Hello,

We supply mountain huts and radio masts from small pads on the slopes, and we want to replace part of our helicopter flying. Please design an electric heavy-lift hexacopter drone that carries its cargo slung below it. We and our partner operators will take 30 a year.

It must lift 300 kg and belong to the 800 kg take-off class. With that load we need 14 minutes of hover, with a fifth of the charge left. The ground station must be able to let the load go in flight, and a loss of power must never drop it. If one motor or one battery fails at full load, the aircraft must still land under control.

The pads leave 8 m across the turning rotors. For the night it goes into a shelter through a gate 4.2 m wide and 2.2 m high. Two people get it ready for that by hand, without tools. They also change the batteries on the pad, so no battery unit may weigh more than 45 kg. Our charging carts are 400 V.

It works outdoors in rain and dust and lands on rough ground. It must take a touchdown at 2 m/s, with the load already set down, without lasting damage.

Our builder is a metal workshop that machines, cuts and bends aluminium well. It can't lay up composites, and its furnace takes nothing larger than 900 x 600 x 600 mm. We aim at a build cost of 180,000 euros per aircraft and at most 15,000 euros for dedicated tooling in all.

Please tell us openly where you can't meet a figure.

Kind regards,
Head of flight operations

The designer's answer:

The class leaves 500 kg for the empty aircraft. Without composites I doubt that I can hold it: my tally in aluminium and wood comes to about 573 kg, an estimate until we weigh one. So I size lift and structure for 873 kg, which is 8.56 kN, or 1.43 kN per arm.

**One motor lost**

Six single rotors are the simplest layout. With 300 mm between discs, the 8 m pad allows rotors of 2.47 m, and their larger area would save power. But when one stops, its opposite must nearly idle, and the other four carry 8.56 / 4 = 2.1 kN each.

I put two counter-rotating rotors on each arm instead. They are 2.2 m across on a 5 m circle, which gives 7.2 m over the tips and 300 mm between neighbours. A pair lifts an estimated 2.2 kN at 110 N m per shaft, so six give 13.2 kN, 1.5 times the weight. With one motor dead, its partner still gives about 0.8 kN at rated torque. The opposite arm matches that, and the other four need (8.56 - 1.6) / 4 = 1.74 kN each, below their peak.

Hover takes about 71 N m at 1,500 and 1,700 rpm. A direct-drive outrunner rated at 80 N m, 110 at peak, covers this, and I avoid twelve gearboxes. I buy stator and magnet ring and make base, bell and shaft. The rotor's tilting moment of 440 N m acts on two ball bearings 104 mm apart, so each sees 440 / 0.104 = 4.2 kN.

The rotors are laminated spruce, carved on a router. They are thickest at a quarter of the chord, to keep flutter away. Wood swells and shrinks, so six bonded aluminium bushes in each hub take the bolts' clamping force and the torque.

**A 4.2 m gate**

With fixed arms and all blades turned one way, the aircraft is still 4.59 m wide over the motors, even when it goes in sideways. Removable arms would mean parting 400 V plugs every evening. So each arm folds 90 degrees about a vertical pin, 1,060 mm from the centre. Folded, with the blades turned across the body, it goes in sideways and is 3.69 m wide.

The joint carries 2.2 kN x 1.44 m = 3.2 kN m. Two milled 7075 fittings interleave their lugs on two 20 mm pins. The lug groups stand 126 mm apart in height, so each pin takes 12.6 kN at top and bottom, or 63 MPa of bearing pressure in the 10 mm middle lug. One pin is the hinge. The other is a bought expanding pin with a cam lever, which locks without play and comes out by hand. Two switches in series report that the arm is spread and the pin home.

The arms are 120 x 150 box tube in 6061, with walls of 2 mm outside the fold and 2.5 inside. The worst section is at the root's outer bolt holes: 2.2 kN x 1.92 m gives about 90 MPa. Four M10 bolts clamp each root between two 3 mm decks of 7075, through sleeves that keep the thin tube from crushing. The leads run inside the arm. A wave in the root pays out the 130 mm that folding takes, and a shock cord draws it back.

**Batteries that two people carry**

Three 133 V modules in series give 399 V. I need eighteen modules of 11.2 kg, so three packs of six would hold 67 kg of cells each. Six packs hold 33.6 kg each and weigh about 37 kg complete. Three slide in from each side on rails between sheet bulkheads, into blind-mate sockets. Quarter-turn retainers hold them. A sprung catch stops each pack 260 mm out, with its weight still on the rails, until its tab is pressed.

The packs hold 6 x 399 V x 20 Ah = 47.9 kWh and feed two copper rings under the lower deck. Twelve 100 A fuses lead to the inverters, which draw 155 kW / 12 / 400 V = 32 A each in hover. The inverters sit on the arms with their fins in the downwash. Two interlock loops serve three packs each. If one loop breaks, the other three packs carry 155 / 3 = 52 kW each, or 129 A behind 200 A fuses.

**Letting go, and only then**

Four wire ropes hang from the belly to a spreader, and a link with two crossed pins lets the hook swing. The load sits 35 mm from the beam's pivot, and the beam's tip rests on a latch about 87 mm out, so the latch takes 2,940 x 35 / 87 = 1.2 kN. Its toe is an arc about its own shaft, so the load can't turn it. Even at a friction of 0.2, on toe and shaft, pulling it aside takes 1,200 x 0.2 x (0.07 + 0.006) = 18 N m, against the actuator's 20. A spring returns the actuator when power fails. Shut, the hook stands 254 mm above the ground, which is why the belly is at 910.

**Landing on springs**

A touchdown at 2 m/s without the load, with the rotors still carrying the weight, brings ½ x 573 x 2² = 1,146 J. Dampers would be more pieces to service, so two arched tubes of 80 x 2.5 act as the spring. At 1,100 J a leg takes about 8 kN, and with 650 mm of lever the tube sees 8,000 x 650 / 11,440 = 455 MPa. 7075-T6 usually stands that and 6061-T6 doesn't, but 7075 would crack if it were bent hard to the 400 mm knee. It is bent annealed and treated afterwards. The arch is 2.1 m wide and doesn't fit the workshop's furnace, so the treatment is bought in. Milled struts lead each leg's load up into an arm root, past the thin bulkheads.

**What 30 a year and 15,000 euros allow**

Casting dies are out. Decks, bulkheads, skins and pack cases are laser-cut sheet, bent where needed. Fittings and inverter cases are milled, and the two halves of each motor mount are alike. Cover and dome are vacuum formed in ASA over simple raised tools and glued together. Stators, magnet rings, bearings, power modules, cells, switches and plugs are bought.

Beams and bulkheads are joined first, then rails, sockets and struts. The star of decks and arm roots drops on from above. Skins, landing gear, outer arms, avionics, cover, packs and rotors follow, and the sling comes last. Motors and inverters are closed on the bench. In service, the six cover screws open the avionics.

**Check against the brief**

- 300 kg lift: to be tested. The thrust is an estimate, and isn't shown for thin mountain air. How high do your pads lie? Lift and hover power must be worked out for that height.
- 800 kg class: missed, at about 873 kg. This is the price of metal and wood. Would you take it at 873 kg, or with 227 kg of load?
- 14 minutes: to be tested. 80% of 47.9 kWh at 155 kW gives 14.8 minutes, but a cautious estimate of 216 kW gives 10.6, and would put more on the motors than their lasting 15 kW. One arm must first run on a rig: above 38.3 x 60 / 14 = 164 kW, packs and motors have to grow, and the weight with them. At 216 kW each of six packs would weigh 33.6 x 216 / 164 + 3.4 = 48 kg, over your 45, so there must then be more packs instead of larger ones.
- Release, and staying shut without power: the latch's geometry holds it, but this is to be tested. It has only 0.2 mm to each cheek, so it may rub when tolerances add up. The latch must be thinner and the actuator stronger, since at full thrust the load pulls 1.5 times as hard and asks for 18 x 1.5 = 27 N m.
- One motor or battery lost: to be tested in flight. With a motor dead, four arms ask for about 110 x 1.74 / 2.2 = 87 N m per shaft, above the rated 80, so how long the motors stand that heat must be worked out first.
- 8 m across the rotors: met, 7.2 m.
- Gate: met, 3.69 m wide when it goes in sideways, and 1.91 m high. Pins and blades are moved by hand. It has no wheels, so it needs a trolley that lifts it by less than 0.29 m. That trolley isn't designed yet.
- Battery unit under 45 kg: met, about 37 kg.
- 400 V: 399 V nominal, but it's open whether your carts can fill the packs. Do they reach 450 V? Charging must stop at 450 V, the rating of the packs' disconnect units, which is 4.17 V for each of the 108 cells.
- 2 m/s: missed on paper by at least 4%, and to be drop-tested. I count on 1,100 J without a set, but at 573 kg the landing brings 1,146, even with the rotors still carrying the weight and all four legs sharing the blow. A tube at the standard's lowest yield of 455 MPa would begin to set. The tubes need a 3 mm wall: at the same stress they then take 1,100 x 13,470 / 11,440 = 1,295 J, for about 2 kg more. That serves up to 1,295 / (½ x 2²) = 647 kg empty, which two more packs would use up, so if the packs grow, the wall must too. The drop test must include one skid touching first. Rough ground stays open until then: two legs take that first blow alone, and it must be calculated before the wall is settled.
- Rain and dust: to be tested. The cover seal's squeeze is light, and one cable exit still lacks a grip. The tape must be thicker, and that exit needs a gland.
- Cost and tooling: not costed, which must be done from quotes before release. Sheet work, milling, vacuum forming and shared shapes serve them.

Two smaller faults remain. Two like plugs on the inverter board carry 3.3 and 5 V on the same pin and could be swapped, and the nose panel has raw cut edges. One plug needs another pin count, and the edges must be deburred.

I haven't yet put any of these changes into the model that follows. Hook, landing gear, seals, plugs and edges hold up its release, and so do the rig run, the costing and the sums for pad height and motor heat.

design.py (build123d, millimetres) builds the pieces and their assembly, and ends with product, the parts list, where each made piece names the folder of its shop programs. Its other words: bodies: what moves as one, the first standing still; joins: how the copies of a body hold; joints: a tree, each at 0 in the pose drawn; stops: copies that meet at the end of a range; springs: their two ends; cables: drawn only; order: each copy with the way it comes from, and how far; show: about six seconds of the product at work; limbs: a latch, tab or flap that bends as part of its piece; yearly: how many are made in a year; spec: the ratings, loads, sizes and flows of such a product; drives: what moves each axis; tools: tool points with their payload; balances: it walks, flies, swims or balances. Part 1 of 4:

FILE: design.py
"""Twelve-rotor heavy-lift cargo drone of the 800 kg class: six folding arms with coaxial rotor pairs
six exchangeable battery packs, skid gear and a sling with a release hook. The nose points to -x."""

import math
from functools import cache

from build123d import *


# ---------------------------------------------------------------- sizes: arms
ARM_Z, ROTOR_CIRCLE = 1520, 2500  # height of the arms' axes; centre to rotor axis
ARM_ANGLES = (30, 90, 150, 210, 270, 330)
UPPER_HANDS = (1, -1, -1, 1, -1, -1)  # 1: anticlockwise from above; the lower rotor turns the other way
ARM_W, ARM_H, ARM_WALL, ROOT_WALL, ARM_R = 120, 150, 2, 2.5, 8
BOND, SPIGOT_BOND = 0.1, 0.2  # glue lines; spigots and crush sleeves are finished to the measured size of the tube that they go into
ROOT_START, ROOT_BOLT_Y, SLEEVE_D = 150, 38, 16
FOLD_X, FOLD_RANGE, PIN_Y, PIN_D, NOSE_R, FOLD_PLAY = 1060, 90, 55, 20, 18, 0.25
COLLAR_BACK, COLLAR_FLOOR, COLLAR_HALF, COLLAR_SIDE, FOLD_SPIGOT = 30, 26, 78, PIN_Y + NOSE_R, 70
LUGS = ((68.2, 78), (48, 57.8), (-68, -58))  # a fitting turned end for end fills the gaps of its twin
FOLD_WINDOW, FOLD_SIDE, FOLD_FLANGE, FOLD_SWITCH = (100, 88), 2.5, 8, (25, -53)
LEAD_Y, SIGNAL_LEAD_Y, GROMMET_T = 14, 27, 6  # the leads cross the fold side by side
PARK_T, PARK_STEP, PARK_SCREW_Y, LOCK_LEVER = 6, 3, -20, 70
PIN_SWITCH_Z, PIN_SWITCH_GAP, PIN_SWITCH_L, SPREAD_SWITCH_L, BRACKET_X, SWITCH_LEAD = -89, 1, 50, 30, -34, (-60, -35)
FOLD_SCREW_X, FOLD_SCREWS_Y = 65, (-36, 0, 36)
MAST_X, MAST_SCREW_Y, MAST_FLANGE, MAST_H = 1205, 36, 5, 16
MAST_ARMS, RADAR_ARMS = (0, 1, 2, 3, 5), (0, 2, 3, 5)
POWER_EXIT, POWER_HOLE, SIGNAL_HOLE, POWER_LEAD_Z, SIGNAL_LEAD_Z = 1780, 42, 11, 5.2, 14  # the power plugs pass their hole
MOUNT_R, MOUNT_Z, PAD_R, MOUNT_SPIGOT, MOUNT_WALL, MOUNT_EDGE = 100, 78, 88, 200, 2.5, 6
MOUNT_FLOOR, PAD_FLOOR, MOUNT_BOSS_Z, MOUNT_SCREW_Z, MOUNT_SCREW_R = 69, 74, 62, 58, 89
MOUNT_BOLTS_X = (-128, -180)

# ---------------------------------------------------------------- sizes: motor and rotor, z from the mount's face
BASE_CIRCLE, BASE_PILOT, PILOT_L, BASE_FLOOR = 140, 72, 6, 5  # motor base: 6 x M8 on 140, pilot 72
FLANGE_CIRCLE, FLANGE_PILOT, PILOT_TOP = 70, 40, 186  # rotor flange: 6 x M8 on 70, pilot 40; it guides the bell before the magnets reach the stator
FIN_R, FIN_H, FIN_COUNT, FIN_GAP, FIN_ROOT, FIN_CORNER = 116, 26, 24, 24, 101, 8.5
STATOR_BORE, STATOR_D, STATOR_Z, STACK, SLOTS, POLES, RING_D = 200, 240, 40, 36, 36, 42, 256
HUB_R, HUB_TOP, RIB, SEAT_WALL, BASE_SLOT = 37, 122, 2.5, 2, (89, 16, 40)  # the slots' radius, width and angle
SHAFT_BORES, LOWER_BEARING_Z, UPPER_BEARING_Z, WAVE_SPRING_H = (22, 32, 36), 1, 106, 3
LOWER_BEARING, UPPER_BEARING = (30, 62, 16), (40, 68, 15)  # 6206 and 6008, far apart for the rotor's tilting moment of 440 N m
BELL_R, BELL_MOUTH, BELL_FLOOR, BELL_TOP, BELL_BOSS, BELL_SINK = 130, 30, 142, 145, 153, 11.6
BELL_SEAMS, BELL_SEAM = (68, 126), (0.4, 1.5)  # heights; depth and width
SPOKE_W, SPOKE_END, BELL_WINDOW = 20, 138, (60, 123)  # the spokes hold the magnets with 4,900 N/mm against a pull of 1,600
FLANGE_R, FLANGE_T = 43, 8
HUB_T, HUB_BORE, CAP_R, CAP_T, BUSH_D, BUSH_BORE = 70, FLANGE_PILOT + 0.2, 58, 6, 14, 9
SPINNER, SPINNER_T, SPINNER_H = (56, 14, 82), 1, 24  # radius of its top, its shoulder and its rim
ROTOR_Z = BELL_BOSS + HUB_T / 2
# The wooden blades are thicker than carbon ones, and thickest at a quarter of the chord, so that they are free of flutter to 3,000 rpm
BLADE = (  # radius, chord, thickness, blade angle, radius of leading and of trailing edge, how far the thickest place lies forward
    (0, 166, 80, 0, 35, 35, 0), (45, 156, 80, 0, 35, 35, 0), (90, 128, 63, 4, 26, 23, 0.08), (140, 138, 44, 13, 15, 8, 0.26),
    (205, 182, 34, 17, 8, 3, 0.42), (290, 224, 29, 14.5, 7, 1.5, 0.5), (400, 240, 25, 11.5, 6, 1.5, 0.5), (520, 230, 22, 9, 5.3, 1.5, 0.5),
    (660, 206, 19, 7, 4.6, 1.5, 0.5), (800, 184, 16, 5.5, 3.8, 1.5, 0.5), (920, 166, 13.5, 4.5, 3.2, 1.5, 0.5), (1000, 152, 11.5, 4, 2.8, 1.5, 0.48),
    (1050, 132, 9.5, 4, 2.3, 1.5, 0.42), (1080, 98, 7.5, 4, 1.8, 1.5, 0.32), (1095, 54, 5.5, 4, 1.6, 1.5, 0.2), (1100, 16, 3.6, 4, 1.5, 1.5, 0.1))
CAMBER = 0.045  # of the chord, times that last column
# A coaxial pair lifts 1.4 kN in hover, at 71 N m and 1,500 and 1,700 rpm, and 2.2 kN at 110 N m.

# ---------------------------------------------------------------- sizes: inverter, z from the fins' roots toward the arm
CASE_X, CASE_Y, CASE_L, CASE_DEPTH, CASE_WALL, CASE_END, CASE_FLOOR = 2110, 122, 300, 56, 2.5, 4, 3
CASE_FIN, CASE_FIN_H, CASE_FIN_PITCH, CASE_FINS = 2, 18, 20, 15
MODULE_X, MODULE_Z, MODULE_SCREW, BOARD_Z, CAPACITOR_X = 55, 11, 50, 34, -65
LID_T, GASKET_T, GASKET_SET, LID_SCREW, LID_PAD = 1.5, 2, 1.4, (140, 67), 7.5  # the lid seats on six pads, which set the squeeze
PLUG_Z, SIGNAL_Y, YOKE, YOKE_T, YOKE_L, YOKE_SCREW_Z = 24, 34, (20, 20), 1.5, 212, 28
BOARD, BOARD_HOLES, BOARD_T, BOARD_R, BOARD_PLUG_H = (90, 70), (80, 60), 1.6, 3, 5.8  # both control boards
BOARD_PLUGS = {"supply": (-38, 0), "power module": (38, -8), "motor sensors": (38, 16), "radio": (38, 3), "receiver": (38, 17)}

# ---------------------------------------------------------------- sizes: fuselage
BODY_L, BODY_W, BODY_R, BELLY_Z, WALL_TOP = 1700, 1480, 350, 910, 1612
SKIN_T, SIDE_T, SHEET_T = 0.8, 2, 2
LAP_START, SIDE_HALF, ARM_GAP = 470, 497, 3
DECK_T, DECK_TIP, DECK_TIP_HALF, DECK_WELL, DECK_DISC, DECK_RIM, DECK_SPOKE, SPOKE_SLOT = 3, 640, 85, 125, 280, 45, 116, (420, 240, 56)
DECK_LOW, DECK_HIGH = ARM_Z - ARM_H / 2 - DECK_T, ARM_Z + ARM_H / 2
BAY, FLANGE, RIVET_LINE = 310, 30, 16  # pitch of the bulkheads; their flanges
INNER_X, OUTER_X = BAY / 2, 1.5 * BAY
BEAM_Y, BEAM_L, BEAM_W, BEAM_H, BEAM_SCREW_Y = 400, 1270, 50, 30, 14
SLING_BEAM_L, SLING_BEAM_W, SLING_SINK = 378, 30, (18, 12)
HANGER_W, HANGER_H, HANGER_LEG, HANGER_FOOT, HANGER_REACH, HANGER_BOLT, HANGER_RIVET_X, HANGER_RIVETS_Z = 40, 45, 5, 14, 30, 19, 11, (24, 37)
HANGERS_X = (INNER_X - SHEET_T / 2 - HANGER_BOLT, OUTER_X + SHEET_T / 2 + HANGER_BOLT)  # a bolt of each pair of a diagonal arm stands over a hanger
ROOT_BOLTS_X = [(x + ROOT_BOLT_Y * math.sin(math.radians(ARM_ANGLES[0]))) / math.cos(math.radians(ARM_ANGLES[0])) for x in HANGERS_X]
RIB_Y, RIB_Z, RIB_H, RIB_RIVET = ROOT_BOLTS_X[0] + HANGER_BOLT, DECK_LOW - 31, 50, 13  # the cross ribs under the side arms
BEAM_TOP = BELLY_Z + SKIN_T + BEAM_H
WINDOW_LOW, WINDOW_HIGH, TAB_TOP = 1000, 1380, DECK_LOW - 8  # in the bulkheads
INNER_RIVETS_Y, OUTER_RIVETS_Y = (-470, -350, -230, 230, 350, 470), (-140, -50, 50, 140)
SEAM_RIVETS_Z, LAP_RIVETS_Z, TAB_RIVETS_Z, BELLY_RIVET_Z = (970, 1115, 1260, 1405), (1480, 1580), (1380, 1420), 924
BELLY_RIVETS = (-330, -110, 110, 330)
POST_R, POST_H = 572, 90
COVER_T, COVER_OUT, COVER_RIM = 2.25, 7.2, DECK_HIGH + DECK_T  # sheet of 2.5, thinned by forming
COVER_FLAT, DOME_TOP = POST_H + COVER_T, 286  # above the cover's rim
SHOULDER = ((0, 0), (2.5, 38), (175, COVER_FLAT))  # inward from the rim, height
SHOULDER_RADII = (40, 200)
DOME, DOME_RADII = ((495, COVER_FLAT), (335, 205), (160, DOME_TOP)), (700, 120)
DOME_RIM, COLLAR_H, SEAL_T, SEAL_H = COVER_FLAT + 2, 8, 6, 12
CAMERA_Z, CAMERA_PANEL, CAMERA_SCREW_Y = (BELLY_Z + SKIN_T + DECK_LOW) / 2, (300, 280), 60
DOOR, DOOR_T, DOOR_OPENING, DOOR_SCREW_Y, DOOR_SCREWS_Z = 480, 1, (430, 440), 229, (-220, -110, 0, 110, 220)
SKIN_SEAM_Z, SKIN_SEAM, SEAM_STRAP = 1429, 0.5, 24
END_RIB_X, END_RIB_Y, END_RIB_T, END_RIB_RIM, END_RIB_FLANGE, END_RIB_RIVET_X = 545, 218, 1, 32, 20, 575
ARM_SEAL, ARM_SEAL_STARTS = (48, 4), (937, 717)  # width and thickness; on a diagonal arm and on a side arm
RANGER_X, HOOK_LEAD = -660, (-230, 110)
BRIDGE, BRIDGE_T = (426, 90, 25), 1.2
STRUT_FOOT, STRUT_W, STRUT_WALL, STRUT_FLOOR, STRUT_EAR, STRUT_SCREW_Y = -10, 29, 2.5, 2, 8, 15  # from the belly beam's middle

# ---------------------------------------------------------------- sizes: battery packs, y inward from the side wall
PACK_Z, PACK_L, PACK_W, PACK_H, PACK_T, RUNNER = 984, 550, 242, 196, 1, 141
FRONT, FRONT_Z, HATCH, HATCH_Z = (298, 256), 108, (298, 110), 1290
HANDLE_X, HANDLE_PITCH, VENT_X, VENT, FILTER_T = 75, 120, -45, (110, 130), 3
RUNNER_SCREW_X, RUNNER_SCREWS_Y = 129, (40, 275, 510)
CELL_BLOCK, CELL_Y, PLUG_HEIGHT, UNIT_SCREW_X = (232, 140, 176), (84, 226, 368), 55, 80
RAIL_L, RAIL_Y, RAIL_LIP, RAIL_PLAY, RAIL_RIVET_Z, RAIL_RIVETS = 530, 465, 20, 0.8, 16, (-230, 0, 230)
SOCKET_Y, SOCKET_SCREW_X, BRACKET_H, BRACKET_RIVET = 156, 50, 70, 20
RETAINER_X, RETAINER_Z = 100, 948
RETAINER_BAR = (240, 20, 6)
BAY_PLAY, RUNNER_NOSE, RAIL_MOUTH = 5, (8, 40), (15, 60)  # lead-ins, across and along
STRAP_Y, STRAP_Z, STRAP_PITCH, STRAP_T = 245, 130, 180, 3  # at the pack's centre of mass
CATCH_STOP, CATCH_L, CATCH_W, CATCH_TAB, CATCH_ROOT, CATCH_T, CATCH_ANGLE, CATCH_PRESSED = 260, 100, 50, (20, 30), 24, 0.8, 7, 6
OUTLET, OUTLET_Z, OUTLET_PITCH, OUTLETS = (36, 5), 165, 12, 15

# ---------------------------------------------------------------- sizes: power and avionics
BOX_R, BOX_H, BOX_WALL, BOX_SCREW_R, BOX_FLANGE, BOX_LID_T, BUS_Z, BUS_T = 128, 36, 3, 140, (149, 4), 3, 16, 6
PLUS_R, MINUS_R, BUS_W, CHIMNEY, BARRIER_R = 100, 54, 28, 48, 78
TRAY, TRAY_T, TRAY_WELL, DAMPER, DAMPER_H = (300, 510), 2.5, (120, 164), (122, 212), 20
TRAY_Z = DECK_HIGH + DECK_T + DAMPER_H
CONVERTER_X, COMPUTER, RADIO, JUNCTION_X, TRAY_END, STANDOFF_H = 216, (-62, 135), (65, 135), 105, 222, 8
CONVERTER_SIZE, RADIO_SIZE, BACKUP_SIZE, RECEIVER_SIZE, JUNCTION_SIZE = (80, 90, 45), (100, 70, 24), (140, 50, 45), (100, 50, 22), (170, 80, 36)
PORTS, PORT_PITCH, PORT_H = (7, 3), 22, 28
EAR, EAR_T = 7, 3

# ---------------------------------------------------------------- sizes: landing gear
TUBE_D, CROSS_WALL, SKID_WALL = 80, 2.5, 2
CROSS_X, CROSS_Z, CROSS_TILT, KNEE_ANGLE, TRACK = 560, 858, 20, 67, 2100
KNEE_R = 400  # as tight as the thin tube is bent while annealed
SHOE_T, SHOE_L, SHOE_ANGLE = 1, 160, 100
SKID_Z, SKID_STRAIGHT, TIP_R, TIP_ANGLE, TIP_L = TUBE_D / 2 + SHOE_T, 1900, 400, 22, 110
TEE_D, TEE_WALL, TEE_END, LEG_END, TEE_BOLTS = 85, 2.2, 150, 65, (88, 128)  # along the leg from the skid's axis
CLAMP_BORE, CLAMP_W, CLAMP_BOLT_X, CLAMP_HALF, CLAMP_EAR = 86, 44, 59, 69, 12
LEG_DROP = (CROSS_Z - SKID_Z) / math.cos(math.radians(CROSS_TILT))
KNEE_Y = TRACK / 2 - LEG_DROP / math.tan(math.radians(KNEE_ANGLE))
FOOT_X = CROSS_X + LEG_DROP * math.sin(math.radians(CROSS_TILT))
LEG_WAY = Vector(CROSS_X - FOOT_X, KNEE_Y - TRACK / 2, CROSS_Z - SKID_Z).normalized()
TEE_LEAN, COPE_R = math.degrees(math.asin(-LEG_WAY.X)), TUBE_D / 2 + 0.1

# ---------------------------------------------------------------- sizes: sling and hook
LUG_XY, LUG_DROP, LUG_T, EYE_D, FORK_W, FORK_PLAY = INNER_X + RIVET_LINE, 26, 12, 12.2, 26, 0.3
SPREADER_Z, SPREADER_PIN, SPREADER_H, LINK_L, LINK_FORK, SWING = 485, 45, 30, 64, 18, 45
SLING_RUN, SLING_RISE = LUG_XY * math.sqrt(2) - SPREADER_PIN, BELLY_Z - LUG_DROP - SPREADER_Z
SLING_L = math.hypot(SLING_RUN, SLING_RISE)
HOOK_TOP, HOOK_GAP, CHEEK_T, HOOK_PLAY, LOAD_X, HOOK_RANGE, LATCH_RANGE = 100, 16, 6, 0.4, 35, 80, 20  # from the beam's pivot
LATCH_AT, TOE_R, HORN, ANCHOR, SHUT_PIN = (92, 60), 70, (-5, 32), (-60, 80), (74, 8)
TOE_PLAY = 0.5
BEAM_BACK, LOAD_PIN, HOOK_BOLTS, ACTUATOR_EAR = 16, (LOAD_X, 84), [(LOAD_X + s * 34, 91) for s in (-1, 1)], 31
BEAM_SLOPE = 6.6  # of the beam's underside, which falls onto the open pin
OPEN_PIN = tuple((Vector(0, -BEAM_BACK) + Vector(26, -4).rotate(Axis.Z, -BEAM_SLOPE)).rotate(Axis.Z, -HOOK_RANGE))[:2]

PITCH = {3: 0.5, 4: 0.7, 5: 0.8, 6: 1, 8: 1.25, 10: 1.5, 12: 1.75}
TAP_DRILL = {3: 2.5, 4: 3.3, 5: 4.2, 6: 5, 8: 6.8, 10: 8.5, 12: 10.2}
CLEAR = {3: 3.4, 4: 4.5, 5: 5.5, 6: 6.6, 8: 9, 10: 11, 12: 13}
CLINCH = {3: (4.2, 6.3, 1.5), 4: (5.4, 7.9, 2)}  # hole, body and its height
RIVET_PLAY, PILOT_HOLE = 0.1, 3.4
RISING, HANGING, CUT = (Align.CENTER, Align.CENTER, Align.MIN), (Align.CENTER, Align.CENTER, Align.MAX), Mode.SUBTRACT
BOTH = (1, -1)


# ---------------------------------------------------------------- modelling helpers
def facing(at, way, x=None):
    """A place whose +z looks along way."""
    return Location(Plane(at, x_dir=x, z_dir=way))


def within(outer, inner):
    return [a * b for a in outer for b in inner]


def spots(points, z=0):
    return [Pos(x, y, z) for x, y in points]


def circle_of(radius, count, start=0):
    return [(radius * math.cos(a), radius * math.sin(a)) for a in (math.radians(start + 360 * k / count) for k in range(count))]


def corners(x, y):
    return [(sx * x, sy * y) for sx in BOTH for sy in BOTH]


def rounded(points, radii):
    """A line through points, with an arc of the given radius at each corner; 0 leaves it sharp."""
    points, edges = [Vector(p) for p in points], []
    last = points[0]
    for before, corner, after, radius in zip(points, points[1:], points[2:], radii):
        back, on = (before - corner).normalized(), (after - corner).normalized()
        half = math.radians(back.get_angle(on)) / 2
        start, end = corner + back * (radius / math.tan(half)), corner + on * (radius / math.tan(half))
        if (start - last).length > 1e-6:
            edges.append(Edge.make_line(last, start))
        if radius:
            edges.append(Edge.make_three_point_arc(start, corner + (back + on).normalized() * (radius / math.sin(half) - radius), end))
        last = end
    return Wire([*edges, Edge.make_line(last, points[-1])])


def outline(points):
    """A face inside corners (x, y) or (x, y, radius); the first one is sharp."""
    flat = [p[:2] for p in points]
    return Face(rounded([*flat, flat[0]], [p[2] if len(p) > 2 else 0 for p in points[1:]]))


def half_section(points):
    """The face that is revolved about z, from (radius, z) or (radius, z, corner radius)."""
    return Plane.XZ * outline(points)


def beside(points, radii, gap):
    """The corners and radii of the line that runs gap to the left."""
    points = [Vector(p) for p in points]
    lefts = [(b - a).normalized().rotate(Axis.Z, 90) for a, b in zip(points, points[1:])]
    moved = [p + (a + b) * (gap / (1 + a.dot(b))) for p, a, b in zip(points, [lefts[0], *lefts], [*lefts, lefts[-1]])]
    return [(p.X, p.Y) for p in moved], [r - gap * math.copysign(1, a.cross(b).Z) for r, a, b in zip(radii, lefts, lefts[1:])]


def bent(points, t, radius):
    """The section of a bent sheet with that inside radius: points follow one face, and the metal lies to their left."""
    ways = [Vector(b) - Vector(a) for a, b in zip(points, points[1:])]
    radii = [radius + t * (a.cross(b).Z > 0) for a, b in zip(ways, ways[1:])]
    inner, inner_radii = beside(points, radii, t)
    return Face(rounded([*points, *inner[::-1], points[0]], [*radii, 0, 0, *inner_radii[::-1], 0]))


def holes(d, places, depth):
    """Plain holes, each from its place against that place's +z."""
    with Locations(*places):
        Cylinder(d / 2, depth, align=HANGING, mode=CUT)


def drill_depth(m, depth):
    return depth + 2 * PITCH[m]


def blind_threads(m, places, depth):
    """Tapped holes that end in the drill's point."""
    core, deep = TAP_DRILL[m] / 2, drill_depth(m, depth)
    tool = Solid.revolve(half_section([(0, 0), (m / 2, 0), (m / 2, -depth), (core, -depth), (core, -deep), (0, -deep - 0.6 * core)]), 360, Axis.Z)
    with Locations(*places):
        add(tool, mode=CUT)


def sketch_holes(d, points):
    with Locations(*points):
        Circle(d / 2, mode=CUT)


# ---------------------------------------------------------------- standard parts
@cache
def cap_screw(m, length):
    """ISO 4762."""
    head, key = {3: (5.5, 2.5), 4: (7, 3), 5: (8.5, 4), 6: (10, 5), 8: (13, 6), 10: (16, 8), 12: (18, 10)}[m]
    with BuildPart() as screw:
        revolve(half_section([(0, -length), (m / 2, -length), (m / 2, 0), (head / 2, 0), (head / 2, 0.9 * m), (head / 2 - 0.1 * m, m), (0, m)]), Axis.Z)
        with BuildSketch(Plane.XY.offset(m)):
            RegularPolygon(key / 2, 6, major_radius=False)
        extrude(amount=-0.55 * m, mode=CUT)
    return screw.part


@cache
def button_screw(m, length):
    """ISO 7380."""
    head, key = {3: (5.7, 2), 4: (7.6, 2.5), 5: (9.5, 3), 6: (10.5, 4), 8: (14, 5)}[m]
    high = 0.55 * m
    with BuildPart() as screw:
        revolve(half_section([(0, -length), (m / 2, -length), (m / 2, 0), (head / 2, 0), (head / 2, 0.3 * high), (0.65 * key, high), (0, high)]), Axis.Z)
        with BuildSketch(Plane.XY.offset(high)):
            RegularPolygon(key / 2, 6, major_radius=False)
        extrude(amount=-0.6 * high, mode=CUT)
    return screw.part


@cache
def revolved(*points):
    with BuildPart() as part:
        revolve(half_section(points), Axis.Z)
    return part.part


def ring(bore, outside, width, z=0):
    return revolved((bore / 2, z), (outside / 2, z), (outside / 2, z + width), (bore / 2, z + width))


def rod(d, length, z=0):
    return revolved((0, z), (d / 2, z), (d / 2, z + length), (0, z + length))


def dowel(d, length):
    """ISO 2338."""
    return revolved((0, 0), (0.4 * d, 0), (d / 2, 0.1 * d), (d / 2, length - 0.1 * d), (0.4 * d, length), (0, length))


def rivet(d, grip):
    r, head = d / 2, 0.875 * d
    return revolved((0, 0.6 * d), (0.6 * head, 0.45 * d), (head, 0), (r, 0), (r, -grip), (head, -grip), (0.6 * head, -grip - 0.45 * d), (0, -grip - 0.6 * d))


def tapping_screw(length):
    return revolved((0, -length), (0.4, -length), (2.1, 3.4 - length), (2.1, 0), (4, 0), (4, 2), (2.6, 3.5), (0, 3.5))


def sunk_screw():
    return revolved((0, -20), (2.5, -20), (2.5, -3.1), (5.6, 0), (0, 0))


@cache
def nut(m, flats, high, collar=0):
    with BuildPart() as part:
        with BuildSketch():
            RegularPolygon(flats / 2, 6, major_radius=False)
        extrude(amount=high)
        if collar:
            Cylinder(0.46 * flats, high + collar, align=RISING)
        Cylinder(m / 2, high + collar, align=RISING, mode=CUT)
    return part.part


def lock_nut(m):
    """ISO 7040."""
    return nut(m, *{4: (7, 3.2, 1.8), 5: (8, 4.7, 1.5), 6: (10, 5.2, 1.8), 8: (13, 6.8, 2.4), 10: (16, 8.4, 3), 12: (18, 10.8, 3.6)}[m])


def clinch_nut(m):
    shank, body, high = CLINCH[m]
    return revolved((m / 2, -0.9), (shank / 2, -0.9), (shank / 2, 0), (body / 2, 0), (body / 2, high), (m / 2, high))


def raceway(land, width):
    return [(land, 0.28 * width), (land - 1.4, 0.42 * width), (land - 1.4, 0.58 * width), (land, 0.72 * width)]


def inner_ring(bearing):
    bore, outside, width = bearing
    r, land = bore / 2, bore / 2 + 0.16 * (outside - bore)
    return revolved((r, 1), (r + 1, 0), (land, 0), *raceway(land, width), (land, width), (r + 1, width), (r, width - 1))


def outer_ring(bearing):
    """With its balls and seals, which stand back from the faces."""
    bore, outside, width = bearing
    lip, land, r = bore / 2 + 0.16 * (outside - bore) + 0.03, outside / 2 - 0.14 * (outside - bore), outside / 2
    return revolved((lip, 0.4), (land, 0.4), (land, 0), (r, 0), (r, width), (land, width), (land, width - 0.4), (lip, width - 0.4), *raceway(lip, width)[::-1])


@cache
def circlip(bore, outside, t):
    with BuildPart() as clip:
        with BuildSketch():
            Circle(outside / 2)
            Circle(bore / 2, mode=CUT)
            with Locations((outside / 2, 0)):
                Rectangle(outside, 0.15 * bore, mode=CUT)
        extrude(amount=t)
    return clip.part


def grommet(hole, wall, solid=False):
    """For a wall between z = 0 and -wall."""
    bore, lip, barb = 0 if solid else hole / 2 - 2, hole / 2 + 3, hole / 2 + min(0.6, 0.4 * wall)
    return revolved((bore, 2), (lip, 2), (lip, 0), (hole / 2, 0), (hole / 2, -wall), (barb, -wall), (hole / 2, -wall - 2), (bore, -wall - 2))


# ---------------------------------------------------------------- arm, x outward from the fold
ROOT_BOLTS = [(x, s * ROOT_BOLT_Y) for x in ROOT_BOLTS_X for s in BOTH]
FLIP = [Rot(0, 0, 0), Rot(180, 0, 0)]  # upper and lower half of an arm
HALF_TURN = [Rot(0, 0, 0), Rot(0, 0, 180)]
FITTINGS = [Rot(0, 0, 0), Rot(0, 180, 0)]  # on the root, on the outer arm
FOLD_SCREWS = within(FLIP, spots([(-FOLD_SCREW_X, y) for y in FOLD_SCREWS_Y], ARM_H / 2))
ROOT_SCREWS = FOLD_SCREWS[:4] + within(FOLD_SCREWS[4:], [Pos(0, 0, SHEET_T)])  # two of them hold the switch bracket
TIP_X = ROTOR_CIRCLE - FOLD_X
SIGNAL_GROMMET = facing((SWITCH_LEAD[0], -ARM_W / 2, SWITCH_LEAD[1]), (0, -1, 0))
ROOT_HOLES = [(SLEEVE_D + BOND, within(FLIP, spots([(x - FOLD_X, y) for x, y in ROOT_BOLTS], ARM_H / 2))), (CLEAR[6], FOLD_SCREWS), (SIGNAL_HOLE, [SIGNAL_GROMMET])]
MAST = Pos(MAST_X - FOLD_X, 0, ARM_H / 2)
MAST_SCREWS = spots([(0, s * MAST_SCREW_Y) for s in BOTH])
POWER_GROMMET = facing((POWER_EXIT - FOLD_X, ARM_W / 2, 0), (0, 1, 0), (-1, 0, 0))
YOKES = [Pos(CASE_X - FOLD_X + s * LID_SCREW[0], 0, ARM_H / 2) * Rot(0, 0, 90) for s in BOTH]
MOUNT_BOLTS = [(TIP_X + x, 0) for x in MOUNT_BOLTS_X]
TUBE_HOLES = [(CLEAR[6], within(FITTINGS[1:], FOLD_SCREWS)), (CLEAR[8], within(FLIP, spots(MOUNT_BOLTS, ARM_H / 2))),
              (PILOT_HOLE, within(FLIP, within([MAST], MAST_SCREWS) + YOKES)),
              (10, within(FLIP, [MAST])),  # lead of antenna or radar; the drain where there is no radar
              (POWER_HOLE, within(FLIP, [POWER_GROMMET]))]
ROOT_SPAN, TUBE_SPAN = (ROOT_START - FOLD_X, -COLLAR_BACK), (COLLAR_BACK, TIP_X - PAD_R)
spigot = lambda wall: (ARM_W - 2 * (wall + SPIGOT_BOND), ARM_H - 2 * (wall + SPIGOT_BOND))
SPIGOT_W, SPIGOT_H = spigot(ARM_WALL)


def box_tube(span, wall, drilled):
    with BuildPart() as tube:
        with BuildSketch(Plane.YZ.offset(span[0])):
            RectangleRounded(ARM_W, ARM_H, ARM_R)
            RectangleRounded(ARM_W - 2 * wall, ARM_H - 2 * wall, ARM_R - wall, mode=CUT)
        extrude(amount=span[1] - span[0])
        for d, places in drilled:
            holes(d, places, wall)
    return tube.part


@cache
def make_arm_root():
    """Its top wall buckles at 2.4 times the stress of full thrust."""
    return box_tube(ROOT_SPAN, ROOT_WALL, ROOT_HOLES)


@cache
def make_arm_tube():
    return box_tube(TUBE_SPAN, ARM_WALL, TUBE_HOLES)


@cache
def make_arm_seal():
    """Foam tape round the root, squeezed in the fuselage's notch and under the cover's rim."""
    with BuildPart() as seal:
        with BuildSketch(Plane.YZ):
            RectangleRounded(ARM_W + 2 * ARM_SEAL[1], ARM_H + 2 * ARM_SEAL[1], ARM_R + ARM_SEAL[1])
            RectangleRounded(ARM_W, ARM_H, ARM_R, mode=CUT)
        extrude(amount=ARM_SEAL[0])
    return seal.part


@cache
def make_power_grommet():
    """It is split, and goes round an inverter's three leads once their plugs have passed the hole."""
    with BuildPart() as seal:
        add(grommet(POWER_HOLE, ARM_WALL, solid=True))
        holes(10.2, spots([(0, s * POWER_LEAD_Z) for s in BOTH], 2), ARM_WALL + 4)
        holes(6.2, [Pos(0, SIGNAL_LEAD_Z, 2)], ARM_WALL + 4)
    return seal.part


SLEEVE_BORE, LEAD_IN = 11, 0.5


def sleeve(bore, outside, length):
    r = outside / 2
    return revolved((bore / 2, 0), (r - LEAD_IN, 0), (r, LEAD_IN), (r, length - LEAD_IN), (r - LEAD_IN, length), (bore / 2, length))


def make_crush_sleeve():
    """Takes the clamping force of a root bolt through the thin tube."""
    return sleeve(SLEEVE_BORE, SLEEVE_D, ARM_H)


def fitting(wall):
    """A hollow spigot, a collar and three lugs. The lugs' edges meet the twin's collar when the arm is spread, their sides when it is folded."""
    face, end, (width, height) = -NOSE_R - FOLD_PLAY, -COLLAR_BACK - FOLD_SPIGOT, spigot(wall)
    with BuildPart() as part:
        with BuildSketch(Plane.YZ.offset(end)):
            RectangleRounded(width, height, ARM_R - wall)
        extrude(amount=FOLD_SPIGOT)
        chamfer(part.faces().sort_by(Axis.X)[0].edges(), 1)
        with BuildSketch(Plane.YZ.offset(-COLLAR_BACK)):
            Rectangle(2 * COLLAR_SIDE, 2 * COLLAR_HALF)
            with Locations(*[(s * (ARM_W / 2 + 22), 0) for s in BOTH]):
                RectangleRounded(40, 80, 10.5, mode=CUT)
        extrude(amount=COLLAR_BACK + face)
        for low, high in LUGS:
            plan = [(face, -COLLAR_SIDE), (NOSE_R, -COLLAR_SIDE, NOSE_R), (NOSE_R, COLLAR_SIDE, NOSE_R), (face, COLLAR_SIDE)]
            extrude(Pos(0, 0, low) * outline(plan), high - low, dir=(0, 0, 1))
        with BuildSketch(Plane.YZ.offset(end)):
            RectangleRounded(width - 2 * FOLD_SIDE, height - 2 * FOLD_FLANGE, 12)
        extrude(amount=-end - COLLAR_FLOOR, mode=CUT)
        with BuildSketch(Plane.YZ.offset(face)):
            RectangleRounded(*FOLD_WINDOW, 12)
        extrude(amount=-COLLAR_BACK, mode=CUT)
        holes(PIN_D, spots([(0, s * PIN_Y) for s in BOTH], COLLAR_HALF), 2 * COLLAR_HALF)
        holes(6, FOLD_SCREWS, wall + SPIGOT_BOND + FOLD_FLANGE)
    return part.part


@cache
def make_fold_fitting():
    return fitting(ARM_WALL)


SWITCH_THREAD, PARK_THREAD = facing((-NOSE_R, *FOLD_SWITCH), (1, 0, 0)), Pos(0, PARK_SCREW_Y, COLLAR_HALF)
ROOT_SIDE = ROOT_WALL + SPIGOT_BOND + FOLD_SIDE


@cache
def make_root_fitting():
    """Its window stays open, so that the leads run freely when the arm folds."""
    with BuildPart() as part:
        add(fitting(ROOT_WALL))
        holes(8, [SWITCH_THREAD], COLLAR_BACK - NOSE_R)
        holes(6, [PARK_THREAD], COLLAR_HALF - LUGS[0][0])
        holes(SIGNAL_HOLE, [SIGNAL_GROMMET], ROOT_SIDE)
    return part.part


PARK_HOLE = (2 * PIN_Y, PIN_Y)  # where the lock holes of a folded arm stand


@cache
def make_park_plate():
    """The lock pin goes through its eye into the folded arm. It lies on the root's top lug, and is stepped where the arm swings under it."""
    with BuildPart() as plate:
        with BuildSketch():
            for start, end, width in (((0, PIN_Y), PARK_HOLE, 32), ((0, PARK_SCREW_Y), (0, PIN_Y), 20), ((0, PARK_SCREW_Y), PARK_HOLE, 14)):
                SlotCenterPoint((Vector(start) + Vector(end)) / 2, end, width)
            sketch_holes(PIN_D, [(0, PIN_Y), PARK_HOLE])
            sketch_holes(CLEAR[6], [(0, PARK_SCREW_Y)])
        extrude(amount=PARK_T)
        with Locations((NOSE_R - 1, 0)):
            Box(4 * PIN_Y, 4 * PIN_Y, PARK_STEP, align=(Align.MIN, Align.CENTER, Align.MIN), mode=CUT)
    return plate.part


PIN_SWITCH_SEAT = facing((BRACKET_X, -PIN_Y, PIN_SWITCH_Z), (1, 0, 0))


@cache
def make_switch_bracket():
    """Holds the lock switch where only the tip of a pin that is right home stands before it."""
    path = [(-FOLD_SCREW_X - 8, -ARM_H / 2), (BRACKET_X, -ARM_H / 2), (BRACKET_X, PIN_SWITCH_Z - 9)]
    with BuildPart() as part:
        extrude(Plane.XZ.offset(-8) * bent(path[::-1], SHEET_T, SHEET_T), PIN_Y + 18, dir=(0, -1, 0))
        holes(CLEAR[6], ROOT_SCREWS[4:], SHEET_T)
        holes(8.4, [PIN_SWITCH_SEAT], SHEET_T)
    return part.part


FOLD_GROMMET = FITTINGS[1] * facing((-COLLAR_FLOOR + 1, 0, 0), (1, 0, 0), (0, 1, 0))


@cache
def make_fold_grommet():
    """The leads are laid into it through slits; pressed into the outer arm's window, it shuts on them and holds them."""
    columns = ((0, 11, 5), *[(s * LEAD_Y, 10 + 2 * POWER_LEAD_Z, 10) for s in BOTH])
    with BuildPart() as guide:
        with BuildSketch():
            RectangleRounded(FOLD_WINDOW[0] + 1, FOLD_WINDOW[1] + 1, 12.5)
            for x, length, width in columns:
                with Locations((x, 0)):
                    SlotOverall(length, width, rotation=90, mode=CUT)
            sketch_holes(6, [(s * SIGNAL_LEAD_Y, 0) for s in BOTH])
            with Locations((0, 0), *[(s * x, 0) for s in BOTH for x in (LEAD_Y, SIGNAL_LEAD_Y)]):
                Rectangle(0.6, FOLD_WINDOW[1], align=(Align.CENTER, Align.MIN), mode=CUT)
        extrude(amount=GROMMET_T)
    return guide.part


PIN_R, PIN_SHOULDER, PIN_STUD, PIN_WASHER = PIN_D / 2 - 0.03, -2 * COLLAR_HALF - PARK_T - 0.2, 20, (13, 24, 2.5)  # M12 stud; the washer seats on the shoulder
PIN_TIP = [(0, 0), (4.7, 0), (6, 1.3), (6, PIN_STUD - 3), (4.7, PIN_STUD - 3), (4.7, PIN_STUD), (PIN_R - 1, PIN_STUD), (PIN_R, PIN_STUD + 1)]
HINGE_PIN = [*[(r, z + PIN_SHOULDER - PIN_STUD) for r, z in PIN_TIP], (PIN_R, 0), (14, 0), (14, 3), (13, 4), (0, 4)]


PIN_FLATS = 24


@cache
def make_hinge_pin():
    """A spanner holds its head while the lock nut is tightened."""
    with BuildPart() as pin:
        revolve(half_section(HINGE_PIN), Axis.Z)
        with Locations(*[(0, s * (PIN_FLATS + PIN_D) / 2) for s in BOTH]):
            Box(PIN_D, PIN_D, PIN_D, align=RISING, mode=CUT)
    return pin.part


@cache
def make_lock_pin():
    """Its cam lever swells it tight in the lugs. Let go, it is 0.4 slimmer and leaves the arm's weight to the hinge pin, so that a hand draws it."""
    tip = -2 * COLLAR_HALF - 22
    with BuildPart() as pin:
        revolve(half_section([(0, tip), (PIN_R - 3, tip), (PIN_R, tip + 4), (PIN_R, 0), (14, 0), (14, 6), (9, 8), (0, 8)]), Axis.Z)
        lever = [(0, 7), (11, 7, 8), (11, 29, 10), (-14, 29, 10), (-28, 18, 20), (-LOCK_LEVER, 18, 2), (-LOCK_LEVER, 12, 2), (-22, 12, 10), (-10, 7, 5)]
        extrude(Plane.XZ * outline(lever), 9, both=True)
    return pin.part


def proximity_switch(length):
    return revolved((0, 0), (4, 0), (4, length - 8), (5.5, length - 8), (5.5, length), (0, length))


BASE_SCREWS = circle_of(BASE_CIRCLE / 2, 6)
MOUNT_SCREW, MOUNT_THREAD = circle_of(MOUNT_SCREW_R, 6, 30)[::5]
MOUNT_THREAD_DEPTH, MOUNT_SINK, MOUNT_NOTCH = 15, 11, (12, 4)
MOUNT_NOTCHES = [(MOUNT_R, 0), *[(-MOUNT_SPIGOT, s * 32) for s in BOTH]]  # drain, and the way of the light's lead


@cache
def make_motor_mount():
    """One of two like halves of the drum at an arm's tip, with half of the spigot."""
    top, inside = SPIGOT_H / 2, MOUNT_R - MOUNT_WALL
    with BuildPart() as half:
        with BuildSketch() as plan:
            Circle(MOUNT_R)
            Rectangle(MOUNT_SPIGOT, SPIGOT_W, align=(Align.MAX, Align.CENTER))
            fillet(plan.vertices().filter_by_position(Axis.X, -MOUNT_R, -1), 11)
            fillet(plan.vertices().group_by(Axis.X)[0], 8)
        extrude(amount=top)
        fillet(half.faces().sort_by(Axis.Z)[-1].edges(), MOUNT_EDGE)
        Cylinder(PAD_R, MOUNT_Z, align=RISING)
        with BuildSketch() as room:
            Circle(inside)
            Rectangle(MOUNT_SPIGOT - MOUNT_WALL, SPIGOT_W - 2 * MOUNT_WALL, align=(Align.MAX, Align.CENTER))
            fillet(room.vertices().filter_by_position(Axis.X, -MOUNT_R, -1), 14)
            fillet(room.vertices().group_by(Axis.X)[0], 11)
            sketch_holes(2 * (MOUNT_R - MOUNT_SCREW_R + 8), circle_of(MOUNT_R, 6, 30)[::5])
            SlotCenterPoint((-MOUNT_SPIGOT, 0), (MOUNT_BOLTS_X[1], 0), 16, mode=CUT)
            fillet([v for v in room.vertices() if abs(Vector(v).length - inside) < 0.01 and 0 < v.X < inside - 1 or v.X < 3 - MOUNT_SPIGOT and abs(v.Y) < 9], 10.5)
            sketch_holes(16, [(MOUNT_BOLTS_X[0], 0)])
        extrude(amount=MOUNT_FLOOR, mode=CUT)
        with BuildSketch(Plane.XY.offset(MOUNT_FLOOR)):
            Circle(BASE_CIRCLE / 2 - 9)
        extrude(amount=PAD_FLOOR - MOUNT_FLOOR, mode=CUT)
        with Locations(*spots(BASE_SCREWS, MOUNT_BOSS_Z)):
            Cylinder(7.5, MOUNT_FLOOR - MOUNT_BOSS_Z, align=RISING)
        holes(BASE_PILOT, [Pos(0, 0, MOUNT_Z)], MOUNT_Z)
        holes(8, spots(BASE_SCREWS, MOUNT_Z), MOUNT_Z)
        holes(CLEAR[8], spots([(x, 0) for x in MOUNT_BOLTS_X], top), top)
        holes(CLEAR[6], spots([MOUNT_SCREW], top), top)
        holes(MOUNT_SINK, spots([MOUNT_SCREW], MOUNT_Z), MOUNT_Z - MOUNT_SCREW_Z)
        blind_threads(6, [facing((*MOUNT_THREAD, 0), (0, 0, -1))], MOUNT_THREAD_DEPTH)
        with Locations(*MOUNT_NOTCHES):
            Box(12, *MOUNT_NOTCH, align=RISING, mode=CUT)
    return half.part


MAST_BASE = [(0, 0), (48, 0), (48, MAST_FLANGE - 1), (47, MAST_FLANGE), (28, MAST_FLANGE), (16, MAST_H), (0, MAST_H)]


@cache
def make_antenna_base():
    with BuildPart() as base:
        revolve(half_section(MAST_BASE), Axis.Z)
        holes(12, [Pos(0, 0, MAST_H)], MAST_H)
        holes(CLEAR[4], within([Pos(0, 0, MAST_FLANGE)], MAST_SCREWS), MAST_FLANGE)
    return base.part


@cache
def make_antenna():
    """Two upright loops on a cross bar."""
    bar_z, reach, loop = 98, 52, 42
    with BuildPart() as antenna:
        revolve(half_section([(0, -14), (6, -14), (6, 0), (15, 0), (15, 28), (11, 36), (11, 70), (16, 78), (16, 112), (7, 124), (7, 165), (0, 168)]), Axis.Z)
        with Locations(Pos(0, 0, bar_z)):
            Box(2 * reach + 22, 24, 20)
        with Locations(*[facing((s * reach, 0, bar_z + loop), (1, 0, 0), (0, 0, -1)) for s in BOTH]):
            Torus(loop, 6.5)
    return antenna.part


@cache
def make_radar():
    with BuildPart() as radar:
        revolve(half_section([(0, 0), (58, 0), (58, 14), (62, 18), (62, 82, 14), (0, 82)]), Axis.Z)
        holes(CLEAR[4], within([Pos(0, 0, MAST_FLANGE)], MAST_SCREWS), MAST_FLANGE)
        holes(11, within([Pos(0, 0, 82)], MAST_SCREWS), 82 - MAST_FLANGE)
    return radar.part


@cache
def make_position_light():
    """Its back is hollowed to the drum, whose axis is y here."""
    with BuildPart() as light:
        revolve(half_section([(0, 90), (22, 90), (22, 110), (18, 112), (18, 140, 16), (0, 140)]), Axis.Z)
        Cylinder(MOUNT_R, 60, rotation=(90, 0, 0), mode=CUT)
    return light.part


# ---------------------------------------------------------------- motor and rotor
STATOR_TOP, LOWER_BEARING_TOP, UPPER_BEARING_TOP = STATOR_Z + STACK, LOWER_BEARING_Z + LOWER_BEARING[2], UPPER_BEARING_Z + UPPER_BEARING[2]
SEAT_R, CLIP_GROOVE = STATOR_BORE / 2 - 0.05, (32.5, 2.15)  # groove for a DIN 472 circlip of 62
SHOULDER_R, SPRING_SEAT_R = 28, 31.5
BASE_BELOW = [(BASE_PILOT / 2 - 0.53, -PILOT_L), (BASE_PILOT / 2 - 0.03, 0.5 - PILOT_L), (BASE_PILOT / 2 - 0.03, 0), (FIN_R - 1, 0), (FIN_R, 1), (FIN_R, FIN_H)]
BASE_ABOVE = [(FIN_R, FIN_H), (FIN_ROOT - 0.2, FIN_H), (FIN_ROOT - 0.2, STATOR_Z), (SEAT_R, STATOR_Z), (SEAT_R, STATOR_TOP - 0.5), (SEAT_R - 0.5, STATOR_TOP),
              (HUB_R, STATOR_TOP), (HUB_R, HUB_TOP - 0.5), (HUB_R - 0.5, HUB_TOP)]
UPPER_BORE = [(UPPER_BEARING[1] / 2 + 0.6, HUB_TOP), (UPPER_BEARING[1] / 2, HUB_TOP - 1), (UPPER_BEARING[1] / 2, UPPER_BEARING_Z - WAVE_SPRING_H),
              (SPRING_SEAT_R, UPPER_BEARING_Z - WAVE_SPRING_H), (SPRING_SEAT_R, LOWER_BEARING_TOP + 7), (SHOULDER_R, LOWER_BEARING_TOP + 3), (SHOULDER_R, LOWER_BEARING_TOP)]
LOWER_BORE = [(LOWER_BEARING[1] / 2, LOWER_BEARING_TOP), (LOWER_BEARING[1] / 2, 1 - PILOT_L), (LOWER_BEARING[1] / 2 + 0.6, -PILOT_L)]
FIN_START, SIXTHS = 7.5, range(0, 360, 60)
FLANGE_SCREWS, BELL_SCREWS, JACK_THREADS = circle_of(FLANGE_CIRCLE / 2, 6), circle_of(FLANGE_CIRCLE / 2, 2, 30), circle_of(FLANGE_CIRCLE / 2, 2, 90)


@cache
def make_motor_base():
    """Bearing hub, six ribs and the stator's seat, on a finned and slotted foot that lets the cooling air in. Its screws are reached through the bell's windows."""
    slot_r, slot_w, slot_angle = BASE_SLOT
    with BuildPart() as base:
        revolve(half_section(BASE_BELOW + BASE_ABOVE[1:] + UPPER_BORE + LOWER_BORE), Axis.Z)
        with Locations(Pos(0, 0, LOWER_BEARING_Z)):
            Cylinder(*CLIP_GROOVE, align=HANGING, mode=CUT)
        with BuildSketch(Plane.XY.offset(BASE_FLOOR)) as pockets:
            Circle(STATOR_BORE / 2 - SEAT_WALL)
            Circle(HUB_R + 0.5, mode=CUT)
            for turn in SIXTHS[:3]:
                Rectangle(STATOR_BORE, RIB, rotation=turn + 30, mode=CUT)
            fillet(pockets.vertices(), 10.5)
        extrude(amount=STATOR_TOP, mode=CUT)
        with BuildSketch():
            with PolarLocations(FIN_ROOT + 20, FIN_COUNT, FIN_START):
                RectangleRounded(40, FIN_GAP, FIN_CORNER)
        extrude(amount=FIN_H, mode=CUT)
        with BuildSketch():
            for turn in SIXTHS:
                SlotArc(Edge.make_circle(slot_r, start_angle=turn - slot_angle / 2, end_angle=turn + slot_angle / 2), slot_w)
        extrude(amount=BASE_FLOOR, mode=CUT)
        holes(CLEAR[8], spots(BASE_SCREWS, BASE_FLOOR), BASE_FLOOR)
    return base.part


TOOTH_W, COIL_R = 8, (105, 117)

@cache
def make_stator():
    with BuildPart() as stator:
        with BuildSketch(Plane.XY.offset(STATOR_Z)):
            Circle(COIL_R[0] - 0.5)
            with PolarLocations(STATOR_D / 2 - 10.2, SLOTS):
                Rectangle(20, TOOTH_W)
            with PolarLocations(STATOR_D / 2 - 1.4, SLOTS):
                Rectangle(2.2, 2 * TOOTH_W)
            Circle(STATOR_BORE / 2, mode=CUT)
        extrude(amount=STACK)
    return stator.part


@cache
def make_winding():
    """A coil round each tooth, on the ring that joins them into three phases."""
    with BuildPart() as winding:
        with PolarLocations(sum(COIL_R) / 2, SLOTS):
            with Locations(Pos(0, 0, STATOR_Z + STACK / 2)):
                Box(COIL_R[1] - COIL_R[0], 17, STACK + 14)
                Box(COIL_R[1] - COIL_R[0], TOOTH_W, STACK, mode=CUT)
        revolve(half_section([(106, STATOR_Z - 11), (114, STATOR_Z - 11), (114, STATOR_Z - 6), (106, STATOR_Z - 6)]), Axis.Z)
    return winding.part


@cache
def make_magnet_ring():
    with BuildPart() as magnets:
        with BuildSketch(Plane.XY.offset(STATOR_Z)):
            Circle(RING_D / 2)
            Circle(RING_D / 2 - 3, mode=CUT)
            with PolarLocations(STATOR_D / 2 + 3.5, POLES):
                Rectangle(5, 14)
        extrude(amount=STACK)
    return magnets.part


RING_SEAT = RING_D / 2 + 0.05
BELL_INSIDE = [(RING_SEAT + 0.5, BELL_MOUTH), (RING_SEAT, BELL_MOUTH + 0.5), (RING_SEAT, STATOR_TOP), (BELL_R - 2.5, STATOR_TOP), (BELL_R - 2.5, SPOKE_END, 2),
               (CAP_R, BELL_FLOOR), (FLANGE_PILOT / 2 + 0.5, BELL_FLOOR), (FLANGE_PILOT / 2, BELL_FLOOR + 0.5), (FLANGE_PILOT / 2, BELL_BOSS)]
BELL_OUTSIDE = [(CAP_R, BELL_BOSS), (BELL_R, BELL_TOP, 5), (BELL_R, BELL_MOUTH)]


@cache
def make_motor_bell():
    """Its six deep spokes fling the cooling air out. Two long M6 screws, bearing on the shaft's flange, lower it and lift it against the magnets' pull."""
    with BuildPart() as bell:
        revolve(half_section(BELL_INSIDE + BELL_OUTSIDE), Axis.Z)
        for z in BELL_SEAMS:
            add(ring(2 * (BELL_R - BELL_SEAM[0]), 2 * BELL_R, BELL_SEAM[1], z), mode=CUT)
        with BuildSketch(Plane.XY.offset(SPOKE_END - 1)) as windows:
            Circle(BELL_WINDOW[1])
            Circle(BELL_WINDOW[0], mode=CUT)
            for turn in SIXTHS[:3]:
                Rectangle(2 * BELL_R, SPOKE_W, rotation=turn, mode=CUT)
            fillet(windows.vertices(), 8)
        extrude(amount=BELL_BOSS - SPOKE_END + 1, mode=CUT)
        holes(CLEAR[8], spots(FLANGE_SCREWS, BELL_BOSS), BELL_BOSS - BELL_FLOOR)
        holes(6, spots(JACK_THREADS, BELL_BOSS), BELL_BOSS - BELL_FLOOR)
        with Locations(*spots(BELL_SCREWS, BELL_BOSS)):
            CounterSinkHole(CLEAR[5] / 2, BELL_SINK / 2, BELL_BOSS - BELL_FLOOR, 90)
    return bell.part


LOWER_JOURNAL, UPPER_JOURNAL, NUT_H = LOWER_BEARING[0] / 2, UPPER_BEARING[0] / 2, 9
SHAFT_END, SHAFT_RELIEF, SHAFT_STEPS = LOWER_BEARING_Z - NUT_H - 2, (13.9, LOWER_BEARING_Z, LOWER_BEARING_Z + 3), (LOWER_BEARING_TOP + 7, BELL_FLOOR + 4)
SHAFT_BELOW = [(LOWER_JOURNAL - 1.2, SHAFT_END), (LOWER_JOURNAL, SHAFT_END + 1.2), (LOWER_JOURNAL, LOWER_BEARING_TOP, 0.9), (18, LOWER_BEARING_TOP),
               (19, UPPER_BEARING_Z - 6), (UPPER_JOURNAL, UPPER_BEARING_Z - 2), (UPPER_JOURNAL, UPPER_BEARING_TOP, 0.9), (23, UPPER_BEARING_TOP),
               (23, BELL_FLOOR - FLANGE_T, 4), (FLANGE_R, BELL_FLOOR - FLANGE_T), (FLANGE_R, BELL_FLOOR)]
SHAFT_ABOVE = [(FLANGE_R, BELL_FLOOR), (FLANGE_PILOT / 2 - 0.02, BELL_FLOOR, 0.5), (FLANGE_PILOT / 2 - 0.02, PILOT_TOP - 2), (FLANGE_PILOT / 2 - 1.02, PILOT_TOP)]


@cache
def make_motor_shaft():
    """M30 x 1.5 at its foot for a KMK 6 lock nut, which stands out of the base. Both shoulders have the fillet that their bearing's corner allows."""
    root, low, high = SHAFT_RELIEF
    with BuildPart() as shaft:
        revolve(half_section([(0, SHAFT_END), *SHAFT_BELOW, *SHAFT_ABOVE[1:], (0, PILOT_TOP)]), Axis.Z)
        for d, floor in zip(SHAFT_BORES, (SHAFT_END, *SHAFT_STEPS)):
            holes(d, [Pos(0, 0, PILOT_TOP)], PILOT_TOP - floor)
        add(ring(2 * root, 2 * LOWER_JOURNAL, high - low, low), mode=CUT)
        holes(8, spots(FLANGE_SCREWS, BELL_FLOOR), FLANGE_T)
        holes(5, spots(BELL_SCREWS, BELL_FLOOR), FLANGE_T)
    return shaft.part


@cache
def make_shaft_nut():
    with BuildPart() as part:
        revolve(half_section([(LOWER_JOURNAL, -NUT_H), (22.5, -NUT_H), (22.5, -2), (19, 0), (LOWER_JOURNAL, 0)]), Axis.Z)
        with PolarLocations(22.5, 4):
            Box(4, 5, NUT_H, align=HANGING, mode=CUT)
    return part.part


def blade_section(radius, chord, thickness, angle, nose, tail, forward, lead):
    """The section at x = radius: back, an edge, face and the other edge. The leading edge lies toward y * lead."""
    crest, camber = lead * forward * chord / 2, CAMBER * forward * chord
    ends = {lead: (nose, 2 + 2 * forward), -lead: (tail, 2 - forward)}  # the edge's radius, and how full the curve is that falls to it

    def flank(end, side):
        """Of back (side 1) or face (-1): the crest, the corner that the curve rounds, and where it runs into the round edge at that end."""
        (r, fullness), high = ends[end], side * thickness / 2 + camber
        centre = end * (chord / 2 - r)
        slope = math.atan(fullness * (side * high - r) / abs(centre - crest))
        y, z = centre + end * r * math.sin(slope), side * r * math.cos(slope)
        return [(radius, crest, high), (radius, y - end * side * (high - z) / math.tan(slope), high), (radius, y, z)]

    edges = []
    for side in BOTH:
        rising, falling = flank(side, side)[::-1], flank(-side, side)
        edges += [Edge.make_bezier(*rising), Edge.make_bezier(*falling), Edge.make_three_point_arc(falling[-1], (radius, -side * chord / 2, 0), flank(-side, -side)[-1])]
    return Wire(edges).translate((0, 0, -camber)).rotate(Axis.X, angle * lead)


@cache
def rotor_body(hand):
    """Both blades and the hub in one loft."""
    rows = [(-row[0], *row[1:], -hand) for row in BLADE[:0:-1]] + [(*row, hand) for row in BLADE]
    return Solid.make_loft([blade_section(*row) for row in rows])


def rotor(hand):
    with BuildPart() as part:
        add(rotor_body(hand))
        with Locations(*[Pos(0, 0, s * HUB_T) for s in BOTH]):
            Box(260, 260, HUB_T, mode=CUT)
        holes(HUB_BORE, [Pos(0, 0, HUB_T / 2)], HUB_T)
        holes(BUSH_D + 2 * BOND, spots(FLANGE_SCREWS, HUB_T / 2), HUB_T)
    return part.part


@cache
def make_propeller_ccw():
    return rotor(1)


@cache
def make_propeller_cw():
    return rotor(-1)


def make_hub_bush():
    """Six are bonded into each hub. They drive it, and the hub bolts clamp them metal to metal, however the wood swells or shrinks."""
    return sleeve(BUSH_BORE, BUSH_D, HUB_T)


CAP = [(0, 0), (CAP_R, 0), (CAP_R, 3), (CAP_R - 14, CAP_T), (13, CAP_T, 2), (13, SPINNER_H - 1), (12, SPINNER_H), (0, SPINNER_H)]
CAP_SEAT = Pos(0, 0, BELL_BOSS + HUB_T)


@cache
def make_hub_plate():
    with BuildPart() as cap:
        revolve(half_section(CAP), Axis.Z)
        holes(CLEAR[8], spots(FLANGE_SCREWS, CAP_T), CAP_T)
        holes(6, [Pos(0, 0, SPINNER_H)], SPINNER_H)
    return cap.part


SPINNER_LINE = [(CLEAR[6] / 2, 0), (SPINNER[0], 0), (SPINNER[2], SPINNER_H - 1)]


@cache
def make_spinner():
    """Covers the hub bolts. It lies open side up here, with its inner face on z = 0."""
    with BuildPart() as spinner:
        revolve(Plane.XZ * bent(SPINNER_LINE[::-1], SPINNER_T, SPINNER[1]), Axis.Z)
    return spinner.part


# ---------------------------------------------------------------- inverter
LID_SCREWS = [(k * LID_SCREW[0], s * LID_SCREW[1]) for k in (-1, 0, 1) for s in BOTH]
MODULE_SCREWS = [(MODULE_X + s * MODULE_SCREW, 0) for s in BOTH]
BOARD_SCREWS = corners(BOARD_HOLES[0] / 2, BOARD_HOLES[1] / 2)
CASE_THREADS = [facing((sx * LID_SCREW[0], sy * ARM_H / 2, YOKE_SCREW_Z), (0, sy, 0)) for sx in BOTH for sy in BOTH]
POWER_PLUGS = [facing((s * CASE_L / 2, 0, PLUG_Z), (s, 0, 0), (0, 1, 0)) for s in (-1, 1)]  # battery side, motor side
SIGNAL_PLUGS = [facing((s * CASE_L / 2, SIGNAL_Y, PLUG_Z), (s, 0, 0)) for s in (-1, 1)]  # control, motor sensors
PLUG_THREAD, PLUG_L, SIGNAL_PLUG_L, CASE_THREAD_DEPTH, MODULE_THREAD_DEPTH = 24, 48, 30, 9, 7.2
LID_Z = CASE_DEPTH + GASKET_SET
INVERTER = facing((CASE_X - FOLD_X, CASE_Y, 0), (0, -1, 0), (1, 0, 0))
YOKE_SCREWS = spots([(s * (CASE_Y - YOKE_SCREW_Z), 0) for s in BOTH], YOKE_T)


def case_opening():
    x, y, boss = CASE_L / 2 - CASE_END, ARM_H / 2 - CASE_WALL, LID_SCREW[1] - 7
    quarter = [(7, boss, 5), (22, y, 9), (LID_SCREW[0] - 22, y, 9), (LID_SCREW[0] - 7, boss, 5), (x, boss - 8, 9)]
    half = quarter + [(a, -b, r) for a, b, r in quarter[::-1]]
    return outline([(0, boss), *half, *[(-a, b, r) for a, b, r in half[::-1]]])


@cache
def make_inverter_case():
    """Upright fins stand in the rotors' downwash; the power module lies on a pad behind them."""
    with BuildPart() as case:
        with BuildSketch():
            Rectangle(CASE_L, ARM_H)
        extrude(amount=CASE_DEPTH)
        with GridLocations(CASE_FIN_PITCH, 0, CASE_FINS, 1):
            Box(CASE_FIN, ARM_H, CASE_FIN_H, align=HANGING)
        extrude(Pos(0, 0, CASE_FLOOR) * case_opening(), CASE_DEPTH, dir=(0, 0, 1), mode=CUT)
        with BuildSketch():
            with Locations((MODULE_X, 0)):
                RectangleRounded(2 * MODULE_SCREW + 16, 64, 6)
        extrude(amount=MODULE_Z)
        with Locations(*spots(LID_SCREWS, CASE_DEPTH)):
            Cylinder(LID_PAD / 2, GASKET_SET, align=RISING)
        blind_threads(5, spots(MODULE_SCREWS, MODULE_Z), MODULE_THREAD_DEPTH)
        blind_threads(4, spots(LID_SCREWS, LID_Z), CASE_THREAD_DEPTH)
        blind_threads(5, CASE_THREADS, CASE_THREAD_DEPTH)
        holes(PLUG_THREAD, POWER_PLUGS, CASE_END)
        holes(12, SIGNAL_PLUGS, CASE_END)
    return case.part


@cache
def make_inverter_lid():
    with BuildPart() as lid:
        with BuildSketch():
            RectangleRounded(CASE_L, ARM_H, 2)
            sketch_holes(CLEAR[4], LID_SCREWS)
        extrude(amount=LID_T)
    return lid.part
